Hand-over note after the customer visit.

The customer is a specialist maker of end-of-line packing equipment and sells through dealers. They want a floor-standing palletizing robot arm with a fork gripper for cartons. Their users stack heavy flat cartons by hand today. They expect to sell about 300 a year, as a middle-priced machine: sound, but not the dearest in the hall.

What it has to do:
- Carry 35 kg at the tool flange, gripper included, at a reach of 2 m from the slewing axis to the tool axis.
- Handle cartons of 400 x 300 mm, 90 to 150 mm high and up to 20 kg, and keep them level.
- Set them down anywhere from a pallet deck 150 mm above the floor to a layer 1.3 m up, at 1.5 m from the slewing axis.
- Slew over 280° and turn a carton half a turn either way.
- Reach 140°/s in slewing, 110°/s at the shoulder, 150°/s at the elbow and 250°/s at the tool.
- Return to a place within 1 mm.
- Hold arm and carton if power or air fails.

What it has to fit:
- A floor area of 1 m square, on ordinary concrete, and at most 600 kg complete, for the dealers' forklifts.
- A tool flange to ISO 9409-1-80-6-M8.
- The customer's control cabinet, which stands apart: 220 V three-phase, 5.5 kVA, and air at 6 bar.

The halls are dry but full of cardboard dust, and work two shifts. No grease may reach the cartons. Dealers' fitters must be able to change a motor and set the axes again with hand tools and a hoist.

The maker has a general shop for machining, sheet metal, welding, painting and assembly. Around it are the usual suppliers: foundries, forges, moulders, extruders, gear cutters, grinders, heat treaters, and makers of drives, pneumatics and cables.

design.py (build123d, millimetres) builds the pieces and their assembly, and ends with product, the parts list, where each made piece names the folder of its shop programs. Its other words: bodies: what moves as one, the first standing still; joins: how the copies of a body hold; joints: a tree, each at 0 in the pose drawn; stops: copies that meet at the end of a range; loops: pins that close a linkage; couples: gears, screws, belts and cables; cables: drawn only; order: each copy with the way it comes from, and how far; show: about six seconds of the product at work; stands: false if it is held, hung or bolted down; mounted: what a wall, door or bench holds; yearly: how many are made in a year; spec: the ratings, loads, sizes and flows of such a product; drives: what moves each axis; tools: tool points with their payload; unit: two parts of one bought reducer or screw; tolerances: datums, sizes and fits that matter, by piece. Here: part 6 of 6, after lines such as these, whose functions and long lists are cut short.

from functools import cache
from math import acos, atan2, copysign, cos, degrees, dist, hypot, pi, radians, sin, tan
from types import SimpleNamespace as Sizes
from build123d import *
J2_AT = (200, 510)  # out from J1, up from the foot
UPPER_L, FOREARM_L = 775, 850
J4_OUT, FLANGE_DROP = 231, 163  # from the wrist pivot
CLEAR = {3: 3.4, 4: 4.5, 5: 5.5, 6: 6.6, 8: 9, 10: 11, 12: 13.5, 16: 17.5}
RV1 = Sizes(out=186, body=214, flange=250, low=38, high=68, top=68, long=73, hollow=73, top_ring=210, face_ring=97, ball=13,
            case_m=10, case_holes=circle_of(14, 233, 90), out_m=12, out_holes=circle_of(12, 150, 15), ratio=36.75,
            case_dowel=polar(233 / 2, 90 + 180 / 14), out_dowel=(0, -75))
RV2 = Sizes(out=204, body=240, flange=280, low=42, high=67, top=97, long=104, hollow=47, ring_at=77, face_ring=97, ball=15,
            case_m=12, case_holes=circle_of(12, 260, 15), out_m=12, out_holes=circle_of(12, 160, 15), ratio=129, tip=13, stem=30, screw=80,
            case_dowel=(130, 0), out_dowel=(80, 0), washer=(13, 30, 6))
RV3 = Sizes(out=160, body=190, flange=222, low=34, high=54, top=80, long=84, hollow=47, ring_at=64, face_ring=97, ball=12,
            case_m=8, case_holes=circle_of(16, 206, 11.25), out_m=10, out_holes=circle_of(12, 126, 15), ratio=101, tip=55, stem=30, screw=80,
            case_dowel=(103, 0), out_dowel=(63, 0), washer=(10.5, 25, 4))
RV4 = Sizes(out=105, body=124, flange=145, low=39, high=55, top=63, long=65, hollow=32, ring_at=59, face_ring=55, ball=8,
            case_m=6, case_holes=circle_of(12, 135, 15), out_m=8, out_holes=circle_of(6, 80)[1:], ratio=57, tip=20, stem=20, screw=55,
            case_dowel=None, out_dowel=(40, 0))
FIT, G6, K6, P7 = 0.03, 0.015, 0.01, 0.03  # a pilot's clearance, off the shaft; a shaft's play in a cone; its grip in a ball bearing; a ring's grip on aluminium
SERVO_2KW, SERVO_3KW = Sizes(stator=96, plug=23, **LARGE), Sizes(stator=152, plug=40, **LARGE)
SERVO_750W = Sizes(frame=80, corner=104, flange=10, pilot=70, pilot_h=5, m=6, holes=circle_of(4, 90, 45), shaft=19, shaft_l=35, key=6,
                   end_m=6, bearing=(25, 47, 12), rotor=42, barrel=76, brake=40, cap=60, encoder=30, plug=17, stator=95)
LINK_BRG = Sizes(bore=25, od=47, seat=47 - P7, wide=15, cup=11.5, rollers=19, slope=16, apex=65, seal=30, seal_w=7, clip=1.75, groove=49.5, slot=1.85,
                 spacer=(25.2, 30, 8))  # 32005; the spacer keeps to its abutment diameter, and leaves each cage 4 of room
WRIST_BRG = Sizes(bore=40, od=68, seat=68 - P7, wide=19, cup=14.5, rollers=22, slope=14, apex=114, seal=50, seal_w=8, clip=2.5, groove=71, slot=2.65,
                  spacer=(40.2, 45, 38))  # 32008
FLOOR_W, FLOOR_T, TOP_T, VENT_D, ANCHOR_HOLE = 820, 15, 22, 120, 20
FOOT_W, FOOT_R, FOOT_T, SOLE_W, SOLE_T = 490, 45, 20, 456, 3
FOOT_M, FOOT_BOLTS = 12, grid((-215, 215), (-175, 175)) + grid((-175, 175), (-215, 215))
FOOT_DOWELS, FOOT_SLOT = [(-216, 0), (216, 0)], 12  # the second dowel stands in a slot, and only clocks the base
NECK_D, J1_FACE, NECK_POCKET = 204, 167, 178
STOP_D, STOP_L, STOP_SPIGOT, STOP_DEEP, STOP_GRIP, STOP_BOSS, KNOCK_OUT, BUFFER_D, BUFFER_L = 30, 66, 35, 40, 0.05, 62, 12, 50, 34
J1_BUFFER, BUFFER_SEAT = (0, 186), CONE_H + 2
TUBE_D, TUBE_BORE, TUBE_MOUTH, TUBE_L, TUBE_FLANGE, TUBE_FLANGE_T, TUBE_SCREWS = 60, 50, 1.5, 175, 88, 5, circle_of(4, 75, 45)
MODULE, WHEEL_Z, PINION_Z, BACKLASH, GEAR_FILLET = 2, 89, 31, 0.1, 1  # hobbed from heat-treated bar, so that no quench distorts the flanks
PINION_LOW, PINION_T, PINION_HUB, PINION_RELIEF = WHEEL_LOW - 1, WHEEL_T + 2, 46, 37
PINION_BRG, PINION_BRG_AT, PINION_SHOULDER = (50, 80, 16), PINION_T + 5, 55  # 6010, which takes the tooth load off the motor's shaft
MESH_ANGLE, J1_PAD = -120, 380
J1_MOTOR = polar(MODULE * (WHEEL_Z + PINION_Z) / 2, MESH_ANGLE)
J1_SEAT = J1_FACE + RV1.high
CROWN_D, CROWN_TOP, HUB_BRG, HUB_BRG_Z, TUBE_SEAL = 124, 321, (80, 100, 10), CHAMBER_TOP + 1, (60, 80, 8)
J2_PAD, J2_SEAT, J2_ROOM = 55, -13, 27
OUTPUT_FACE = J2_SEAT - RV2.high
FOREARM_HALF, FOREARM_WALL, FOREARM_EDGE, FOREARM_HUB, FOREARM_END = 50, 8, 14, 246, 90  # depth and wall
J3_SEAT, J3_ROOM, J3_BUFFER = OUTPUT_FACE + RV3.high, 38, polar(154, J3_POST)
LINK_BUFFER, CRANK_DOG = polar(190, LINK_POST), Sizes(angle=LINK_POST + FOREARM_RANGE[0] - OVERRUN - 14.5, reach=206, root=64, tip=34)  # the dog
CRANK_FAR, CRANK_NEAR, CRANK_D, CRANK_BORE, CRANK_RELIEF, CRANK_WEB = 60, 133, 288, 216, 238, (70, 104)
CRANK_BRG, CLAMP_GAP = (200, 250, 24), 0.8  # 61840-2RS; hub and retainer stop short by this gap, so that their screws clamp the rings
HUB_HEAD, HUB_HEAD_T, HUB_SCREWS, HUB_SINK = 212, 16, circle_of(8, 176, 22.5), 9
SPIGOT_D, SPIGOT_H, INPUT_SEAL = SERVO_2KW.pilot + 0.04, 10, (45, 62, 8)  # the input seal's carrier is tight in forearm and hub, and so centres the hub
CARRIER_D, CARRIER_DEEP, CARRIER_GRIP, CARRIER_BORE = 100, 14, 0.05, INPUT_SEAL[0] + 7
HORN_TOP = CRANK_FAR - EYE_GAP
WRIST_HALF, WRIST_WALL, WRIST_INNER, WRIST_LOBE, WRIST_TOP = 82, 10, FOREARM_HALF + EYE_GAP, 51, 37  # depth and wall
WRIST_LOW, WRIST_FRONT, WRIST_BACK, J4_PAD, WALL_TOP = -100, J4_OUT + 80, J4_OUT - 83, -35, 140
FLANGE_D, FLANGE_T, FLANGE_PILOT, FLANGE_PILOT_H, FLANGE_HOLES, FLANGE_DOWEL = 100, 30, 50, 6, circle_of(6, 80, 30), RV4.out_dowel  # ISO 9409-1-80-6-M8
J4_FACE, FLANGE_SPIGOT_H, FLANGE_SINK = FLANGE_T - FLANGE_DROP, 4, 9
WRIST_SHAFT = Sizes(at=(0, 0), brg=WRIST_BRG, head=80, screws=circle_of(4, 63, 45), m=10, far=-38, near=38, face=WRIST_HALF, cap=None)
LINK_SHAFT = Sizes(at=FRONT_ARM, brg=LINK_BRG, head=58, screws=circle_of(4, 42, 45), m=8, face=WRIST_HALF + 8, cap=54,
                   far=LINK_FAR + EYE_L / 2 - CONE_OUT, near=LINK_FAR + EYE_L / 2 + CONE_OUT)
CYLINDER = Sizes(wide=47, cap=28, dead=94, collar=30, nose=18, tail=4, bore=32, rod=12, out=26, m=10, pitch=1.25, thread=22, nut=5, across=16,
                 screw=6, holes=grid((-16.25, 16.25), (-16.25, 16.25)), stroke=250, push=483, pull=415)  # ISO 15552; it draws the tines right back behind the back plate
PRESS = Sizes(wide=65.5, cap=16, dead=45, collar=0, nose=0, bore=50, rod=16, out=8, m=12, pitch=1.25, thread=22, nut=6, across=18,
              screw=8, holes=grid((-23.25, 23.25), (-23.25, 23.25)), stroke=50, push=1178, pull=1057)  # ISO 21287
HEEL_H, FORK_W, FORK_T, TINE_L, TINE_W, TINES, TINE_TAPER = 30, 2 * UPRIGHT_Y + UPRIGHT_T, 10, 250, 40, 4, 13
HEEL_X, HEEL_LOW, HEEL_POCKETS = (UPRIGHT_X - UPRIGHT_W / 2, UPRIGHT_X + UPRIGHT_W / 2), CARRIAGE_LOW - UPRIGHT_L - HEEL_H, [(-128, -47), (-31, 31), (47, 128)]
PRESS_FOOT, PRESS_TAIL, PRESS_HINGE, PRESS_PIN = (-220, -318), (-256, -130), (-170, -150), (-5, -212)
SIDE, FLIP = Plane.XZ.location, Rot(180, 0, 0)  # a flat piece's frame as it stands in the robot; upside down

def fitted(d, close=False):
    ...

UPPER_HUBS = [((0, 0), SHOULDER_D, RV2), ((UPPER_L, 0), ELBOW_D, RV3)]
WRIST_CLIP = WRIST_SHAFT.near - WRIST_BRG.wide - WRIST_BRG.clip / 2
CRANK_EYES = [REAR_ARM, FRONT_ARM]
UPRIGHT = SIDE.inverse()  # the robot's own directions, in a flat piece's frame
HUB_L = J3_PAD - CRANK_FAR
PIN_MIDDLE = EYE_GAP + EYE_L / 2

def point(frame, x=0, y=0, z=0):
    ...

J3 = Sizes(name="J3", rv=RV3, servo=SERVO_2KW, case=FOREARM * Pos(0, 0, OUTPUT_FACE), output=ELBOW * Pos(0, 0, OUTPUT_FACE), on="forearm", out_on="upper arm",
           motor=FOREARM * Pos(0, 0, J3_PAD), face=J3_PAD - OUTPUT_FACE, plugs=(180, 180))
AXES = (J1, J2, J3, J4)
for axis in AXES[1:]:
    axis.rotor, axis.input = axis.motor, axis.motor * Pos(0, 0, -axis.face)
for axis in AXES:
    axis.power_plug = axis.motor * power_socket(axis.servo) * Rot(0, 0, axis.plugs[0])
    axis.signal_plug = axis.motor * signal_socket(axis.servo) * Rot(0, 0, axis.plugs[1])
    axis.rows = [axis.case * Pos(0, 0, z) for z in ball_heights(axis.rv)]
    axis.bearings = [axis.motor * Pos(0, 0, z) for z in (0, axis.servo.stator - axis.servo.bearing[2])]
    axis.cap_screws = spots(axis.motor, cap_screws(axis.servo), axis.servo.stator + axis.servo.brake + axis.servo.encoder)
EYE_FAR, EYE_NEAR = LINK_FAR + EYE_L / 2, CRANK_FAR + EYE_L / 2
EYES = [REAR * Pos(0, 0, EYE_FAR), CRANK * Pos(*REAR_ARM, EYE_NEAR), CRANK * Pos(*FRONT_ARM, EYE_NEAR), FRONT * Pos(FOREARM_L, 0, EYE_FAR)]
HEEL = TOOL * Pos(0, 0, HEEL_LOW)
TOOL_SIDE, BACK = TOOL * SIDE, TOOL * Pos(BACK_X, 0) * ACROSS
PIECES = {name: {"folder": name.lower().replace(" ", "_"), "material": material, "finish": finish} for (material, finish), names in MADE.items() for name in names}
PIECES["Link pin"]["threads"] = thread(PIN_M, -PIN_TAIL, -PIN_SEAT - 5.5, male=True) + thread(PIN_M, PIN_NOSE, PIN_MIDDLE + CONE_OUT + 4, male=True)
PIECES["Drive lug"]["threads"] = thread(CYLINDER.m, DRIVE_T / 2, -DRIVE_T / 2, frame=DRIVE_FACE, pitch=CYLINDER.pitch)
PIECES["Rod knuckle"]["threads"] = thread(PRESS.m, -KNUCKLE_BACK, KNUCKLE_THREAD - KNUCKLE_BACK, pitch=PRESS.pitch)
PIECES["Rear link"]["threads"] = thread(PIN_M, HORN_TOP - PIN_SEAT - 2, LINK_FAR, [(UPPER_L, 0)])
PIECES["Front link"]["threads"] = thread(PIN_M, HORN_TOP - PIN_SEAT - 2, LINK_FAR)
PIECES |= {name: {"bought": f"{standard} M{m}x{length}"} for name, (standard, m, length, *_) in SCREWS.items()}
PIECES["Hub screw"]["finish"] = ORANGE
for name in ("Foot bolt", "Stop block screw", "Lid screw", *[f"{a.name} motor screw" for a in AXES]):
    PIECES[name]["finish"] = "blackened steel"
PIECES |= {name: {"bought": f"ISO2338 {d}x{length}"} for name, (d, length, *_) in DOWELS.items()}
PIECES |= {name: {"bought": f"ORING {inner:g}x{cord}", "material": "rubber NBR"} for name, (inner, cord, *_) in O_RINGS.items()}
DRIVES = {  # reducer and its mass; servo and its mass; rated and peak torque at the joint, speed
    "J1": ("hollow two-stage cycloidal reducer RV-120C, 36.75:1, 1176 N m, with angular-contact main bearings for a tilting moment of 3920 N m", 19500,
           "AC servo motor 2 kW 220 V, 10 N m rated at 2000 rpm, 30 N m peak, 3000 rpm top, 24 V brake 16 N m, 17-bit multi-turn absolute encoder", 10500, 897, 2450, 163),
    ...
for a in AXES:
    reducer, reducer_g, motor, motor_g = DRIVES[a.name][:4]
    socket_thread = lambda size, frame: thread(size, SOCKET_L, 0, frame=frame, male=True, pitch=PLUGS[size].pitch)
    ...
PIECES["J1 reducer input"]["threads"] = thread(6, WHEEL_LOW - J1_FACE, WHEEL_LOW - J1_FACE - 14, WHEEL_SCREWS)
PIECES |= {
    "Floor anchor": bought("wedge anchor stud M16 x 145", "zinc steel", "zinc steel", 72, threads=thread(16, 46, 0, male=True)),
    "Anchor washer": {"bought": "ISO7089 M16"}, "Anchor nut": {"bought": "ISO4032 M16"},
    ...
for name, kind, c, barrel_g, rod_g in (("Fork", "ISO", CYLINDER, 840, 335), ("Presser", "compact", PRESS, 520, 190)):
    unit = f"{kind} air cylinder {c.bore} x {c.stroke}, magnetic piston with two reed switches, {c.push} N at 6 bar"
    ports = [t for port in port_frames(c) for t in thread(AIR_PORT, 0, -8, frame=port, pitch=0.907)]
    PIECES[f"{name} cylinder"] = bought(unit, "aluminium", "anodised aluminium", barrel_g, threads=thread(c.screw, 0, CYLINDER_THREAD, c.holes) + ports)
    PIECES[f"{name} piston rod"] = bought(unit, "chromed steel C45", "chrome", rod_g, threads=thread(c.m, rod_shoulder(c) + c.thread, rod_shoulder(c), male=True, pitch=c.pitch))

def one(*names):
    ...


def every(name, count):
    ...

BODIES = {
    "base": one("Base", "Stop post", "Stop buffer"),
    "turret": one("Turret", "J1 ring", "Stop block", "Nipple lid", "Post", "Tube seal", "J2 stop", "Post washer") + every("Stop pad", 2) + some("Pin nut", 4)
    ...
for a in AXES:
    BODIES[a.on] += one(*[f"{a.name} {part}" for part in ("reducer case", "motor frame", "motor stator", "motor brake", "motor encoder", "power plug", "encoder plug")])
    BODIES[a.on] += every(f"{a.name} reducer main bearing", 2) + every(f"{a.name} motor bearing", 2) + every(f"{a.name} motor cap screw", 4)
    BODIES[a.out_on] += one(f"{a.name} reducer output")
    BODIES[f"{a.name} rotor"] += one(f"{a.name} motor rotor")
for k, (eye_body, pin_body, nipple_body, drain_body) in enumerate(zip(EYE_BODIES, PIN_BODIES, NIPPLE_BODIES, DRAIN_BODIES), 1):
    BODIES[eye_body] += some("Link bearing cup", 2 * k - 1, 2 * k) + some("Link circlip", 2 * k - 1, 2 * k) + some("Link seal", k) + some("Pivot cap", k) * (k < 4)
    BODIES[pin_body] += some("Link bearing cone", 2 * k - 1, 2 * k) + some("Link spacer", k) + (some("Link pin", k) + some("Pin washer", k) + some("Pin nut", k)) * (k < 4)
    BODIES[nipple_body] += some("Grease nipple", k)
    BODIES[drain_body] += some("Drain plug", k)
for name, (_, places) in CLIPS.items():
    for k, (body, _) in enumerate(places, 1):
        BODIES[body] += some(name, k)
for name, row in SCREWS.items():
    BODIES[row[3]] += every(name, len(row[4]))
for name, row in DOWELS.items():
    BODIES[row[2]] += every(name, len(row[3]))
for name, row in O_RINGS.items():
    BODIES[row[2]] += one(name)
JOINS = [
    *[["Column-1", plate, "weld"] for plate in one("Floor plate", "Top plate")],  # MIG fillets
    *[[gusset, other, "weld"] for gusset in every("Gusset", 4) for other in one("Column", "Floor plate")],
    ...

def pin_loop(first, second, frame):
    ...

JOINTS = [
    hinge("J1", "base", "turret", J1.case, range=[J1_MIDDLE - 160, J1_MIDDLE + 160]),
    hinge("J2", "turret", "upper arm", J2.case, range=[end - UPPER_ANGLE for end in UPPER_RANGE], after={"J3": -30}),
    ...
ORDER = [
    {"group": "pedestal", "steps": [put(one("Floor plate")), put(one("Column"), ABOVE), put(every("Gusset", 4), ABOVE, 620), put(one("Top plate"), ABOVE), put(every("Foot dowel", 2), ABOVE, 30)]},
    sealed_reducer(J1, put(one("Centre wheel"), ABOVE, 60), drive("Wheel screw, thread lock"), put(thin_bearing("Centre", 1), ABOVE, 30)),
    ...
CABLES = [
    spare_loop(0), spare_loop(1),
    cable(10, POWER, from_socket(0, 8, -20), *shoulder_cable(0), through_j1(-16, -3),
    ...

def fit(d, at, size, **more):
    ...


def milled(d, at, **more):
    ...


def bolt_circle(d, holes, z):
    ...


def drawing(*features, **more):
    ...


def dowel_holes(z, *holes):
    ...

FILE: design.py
# Seats that are not H7 are drawn in the middle of their bands: milled ones of G8, the cups' of P7, the cones' of g6, the ball bearings' of k6 and m7.
TOLERANCES = {
    "Base": drawing(milled(RV1.out, (0, 0, J1_FACE + 2)), fit(TUBE_D, (0, 0, J1_FACE - 5), "H7"), fit(STOP_SPIGOT, (*J1_BUFFER, BUFFER_SEAT - 20), "H7"), *dowel_holes(J1_FACE - 5, RV1.out_dowel),
                    *dowel_holes(10, FOOT_DOWELS[0]), *bolt_circle(CLEAR[FOOT_M], FOOT_BOLTS, 10)),
    "Top plate": drawing({"at": [0, FOOT_W / 3, TOP_T], "place": 0.1}, *dowel_holes(10, *FOOT_DOWELS), *bolt_circle(CLEAR[FOOT_M], FOOT_BOLTS, 10)),
    "Turret": drawing(milled(RV1.flange, (0, 0, J1_SEAT - 5)), fit(HUB_BRG[1], (0, 0, HUB_BRG_Z + 5), "H7", ra=1.6, position=0.05),
                      milled(SERVO_2KW.pilot, (*J1_MOTOR, J1_PAD - 3), position=0.1),  # with the next, this keeps the J1 gears' backlash between 0.14 and 0.26
                      fit(PINION_BRG[1], (*J1_MOTOR, PINION_LOW + PINION_BRG_AT + 8), "H7", ra=1.6, position=0.1), *dowel_holes(J1_SEAT + 5, RV1.case_dowel),
                      fit(RV2.body, point(SIDE, *J2_AT, J2_SEAT + 10), "JS6"), fit(SERVO_3KW.pilot, point(SIDE, *J2_AT, J2_PAD - 5), "JS6", position=0.02),
                      datums=[[RV1.flange / 2 - 15, 0, J1_SEAT], [fitted(RV1.flange) / 2, 0, J1_SEAT - 5]]),
    "Upper arm": drawing(*[milled(rv.out, (*hub, OUTPUT_FACE + 2), position=0.2) for hub, d, rv in UPPER_HUBS]),
    "Forearm": drawing(fit(RV3.body, (0, 0, J3_SEAT + 10), "JS6"), *[fit(WRIST_BRG.seat, (FOREARM_L, 0, side * (WRIST_CLIP + 8)), "JS7", ra=1.6, position=0.2) for side in (1, -1)],
                       fit(CARRIER_D, (0, 0, CRANK_FAR - 7), "JS6", position=0.03), fit(STOP_SPIGOT, (*J3_BUFFER, 20 - FOREARM_HALF), "H7"), fit(STOP_SPIGOT, (*LINK_BUFFER, FOREARM_HALF - 20), "H7"),
                       *dowel_holes(J3_SEAT + 5, RV3.case_dowel), *bolt_circle(RV3.case_m, RV3.case_holes, J3_SEAT + 10), *bolt_circle(8, HUB_SCREWS, CRANK_FAR - 10),
                       datums=[[0, RV3.flange / 2 - 8, J3_SEAT], [0, RV3.body / 2, J3_SEAT + 10]]),
    "Seal carrier": drawing(fit(CARRIER_D + CARRIER_GRIP, (0, 0, -6), "js7"), fit(SPIGOT_D, (0, 0, 4), "js7", position=0.025), fit(INPUT_SEAL[1], (0, 0, 5), "H8"),
                            datums=[[0, CARRIER_D / 2 + 8, 0], [0, (CARRIER_D + CARRIER_GRIP) / 2, -6]]),
    "Crank hub": drawing(fit(CRANK_BRG[0] + P7, (0, 0, 20), "js7", ra=1.6), fit(SERVO_2KW.pilot, (0, 0, 20), "JS7"), *bolt_circle(CLEAR[8], HUB_SCREWS, 10),
                         {"at": [HUB_HEAD / 2 - 3, 0, HUB_L - HUB_HEAD_T], "place": 0.1}, datums=[[0, 80, CLAMP_GAP], [0, SERVO_2KW.pilot / 2, 20]]),
    "Bell crank": drawing(milled(CRANK_BRG[1], (0, 0, CRANK_FAR + 10), ra=1.6), *[fit(LINK_BRG.seat, (*at, EYE_NEAR + 8), "JS7", ra=1.6, position=0.2) for at in CRANK_EYES],
                          {"at": [CRANK_BRG[1] / 2 - 3, 0, CRANK_FAR + 2 * CRANK_BRG[2]], "place": 0.1},
                          datums=[[0, -CRANK_D / 2 + 10, CRANK_FAR + CLAMP_GAP], [0, fitted(CRANK_BRG[1]) / 2, CRANK_FAR + 10]]),
    "Rear link": drawing(fit(LINK_BRG.seat, (0, 0, EYE_FAR + 8), "JS7", ra=1.6), fit(LINK_BRG.bore, (UPPER_L, 0, HORN_TOP - 10), "H7", position=0.2)),
    "Front link": drawing(fit(LINK_BRG.seat, (FOREARM_L, 0, EYE_FAR + 8), "JS7", ra=1.6), fit(LINK_BRG.bore, (0, 0, HORN_TOP - 10), "H7", position=0.2)),
    "Wrist housing": drawing(fit(RV4.body, point(UPRIGHT, J4_OUT, 0, J4_FACE + RV4.high + 4), "JS6"), fit(SERVO_750W.pilot, point(UPRIGHT, J4_OUT, 0, J4_PAD - 3), "JS6", position=0.02),
                             *[fit(s.brg.seal, (*s.at, -WRIST_INNER - 8), "H7") for s in (WRIST_SHAFT, LINK_SHAFT)]),
    "Pinion": drawing(fit(PINION_BRG[0] + K6, (0, 0, PINION_BRG_AT + 8), "js6", ra=0.8)),
    "Stop post": drawing(fit(STOP_SPIGOT + STOP_GRIP, (0, 0, -20), "js7")),
    "Link pin": drawing(fit(LINK_BRG.bore - G6, (0, 0, PIN_MIDDLE), "js6", ra=0.8)),
    **{name: drawing(fit(s.brg.bore - G6, (0, 0, (s.far + s.near) / 2), "js6", ra=0.8)) for name, s in (("Wrist shaft", WRIST_SHAFT), ("Link shaft", LINK_SHAFT))},
    "Tool flange": drawing(fit(FLANGE_PILOT, (0, 0, 3), "H7"), *dowel_holes(10, FLANGE_DOWEL)),
}

product = {
    "name": "Four-axis palletizing robot arm, 35 kg, on a pedestal with a carton fork gripper",
    "yearly": 300,
    "pieces": PIECES,
    "bodies": BODIES,
    "joins": JOINS,
    "joints": JOINTS,
    "loops": [pin_loop("rear link", "crank", EYES[1]), pin_loop("front link", "wrist", EYES[3]), pin_loop("presser rod", "presser", TOOL_SIDE * Pos(*PRESS_TAIL))],
    "couples": [
        {"follows": "centre gear", "drive": "J1", "ratio": RV1.ratio, "between": one("J1 reducer input", "J1 reducer output"), "unit": True},
        {"follows": "J1 rotor", "drive": "centre gear", "ratio": -WHEEL_Z / PINION_Z, "between": one("Pinion", "Centre wheel")},
        *[{"follows": f"{a.name} rotor", "drive": a.name, "ratio": -a.rv.ratio if a is J3 else a.rv.ratio, "between": one(f"{a.name} reducer input", f"{a.name} reducer output"), "unit": True} for a in AXES[1:]],
    ],
    "stops": [{"joint": joint["name"], "at": end, "between": one(f"{name} piston rod", f"{name} cylinder")} for name, joint in (("Fork", JOINTS[-5]), ("Presser", JOINTS[-1])) for end in joint["range"]],
    "drives": [
        *[{"joint": name, "by": one(f"{name} motor stator", f"{name} motor rotor"), "rated": rated, "peak": peak, "speed": speed, "brake": True} for name, (*_, rated, peak, speed) in DRIVES.items()],
        *[{"joint": name.lower(), "by": one(f"{name} cylinder", f"{name} piston rod"), "rated": c.pull, "peak": c.push, "speed": 400} for name, c in (("Fork", CYLINDER), ("Presser", PRESS))],
    ],
    # The gripper weighs 15 kg, so the class's 35 kg at the flange leave 20 for a carton.
    "tools": [{"on": "Tine comb-1", "at": point(HEEL, HEEL_X[1] + TINE_L / 2, (FORK_W - TINE_W) / (TINES - 1) / 2), "payload_kg": 20}],
    "cables": CABLES,
    "order": ORDER,
    "tolerances": TOLERANCES,
    "show": [
        {"move": {"presser": -29}, "seconds": 0.2},
        {"move": {"fork": -CYLINDER.stroke}, "seconds": 0.7},
        {"move": {"J2": 35, "J3": -25}, "seconds": 1.1},
        {"move": {"J1": -165, "J4": 75}, "seconds": 1.8},
        {"move": {"J2": 20, "J3": -35, "fork": 0}, "seconds": 0.9},
        {"move": {"presser": 0}, "seconds": 0.3},
        {"move": {"J2": 35, "J3": -15}, "seconds": 0.9},
        {"move": {"J1": 0, "J4": 0}, "seconds": 2.3},  # slower, with a carton aboard
        {"move": {"J2": 0, "J3": 0}, "seconds": 1.1},
    ],
    "stands": False,
    "mounted": every("Floor anchor", 8) + one("Floor plate"),
    "spec": {"grams": 480000, "volts": 220, "watts": 5500, "mates": [["Tool flange-1", "PCD 80"]]},
}
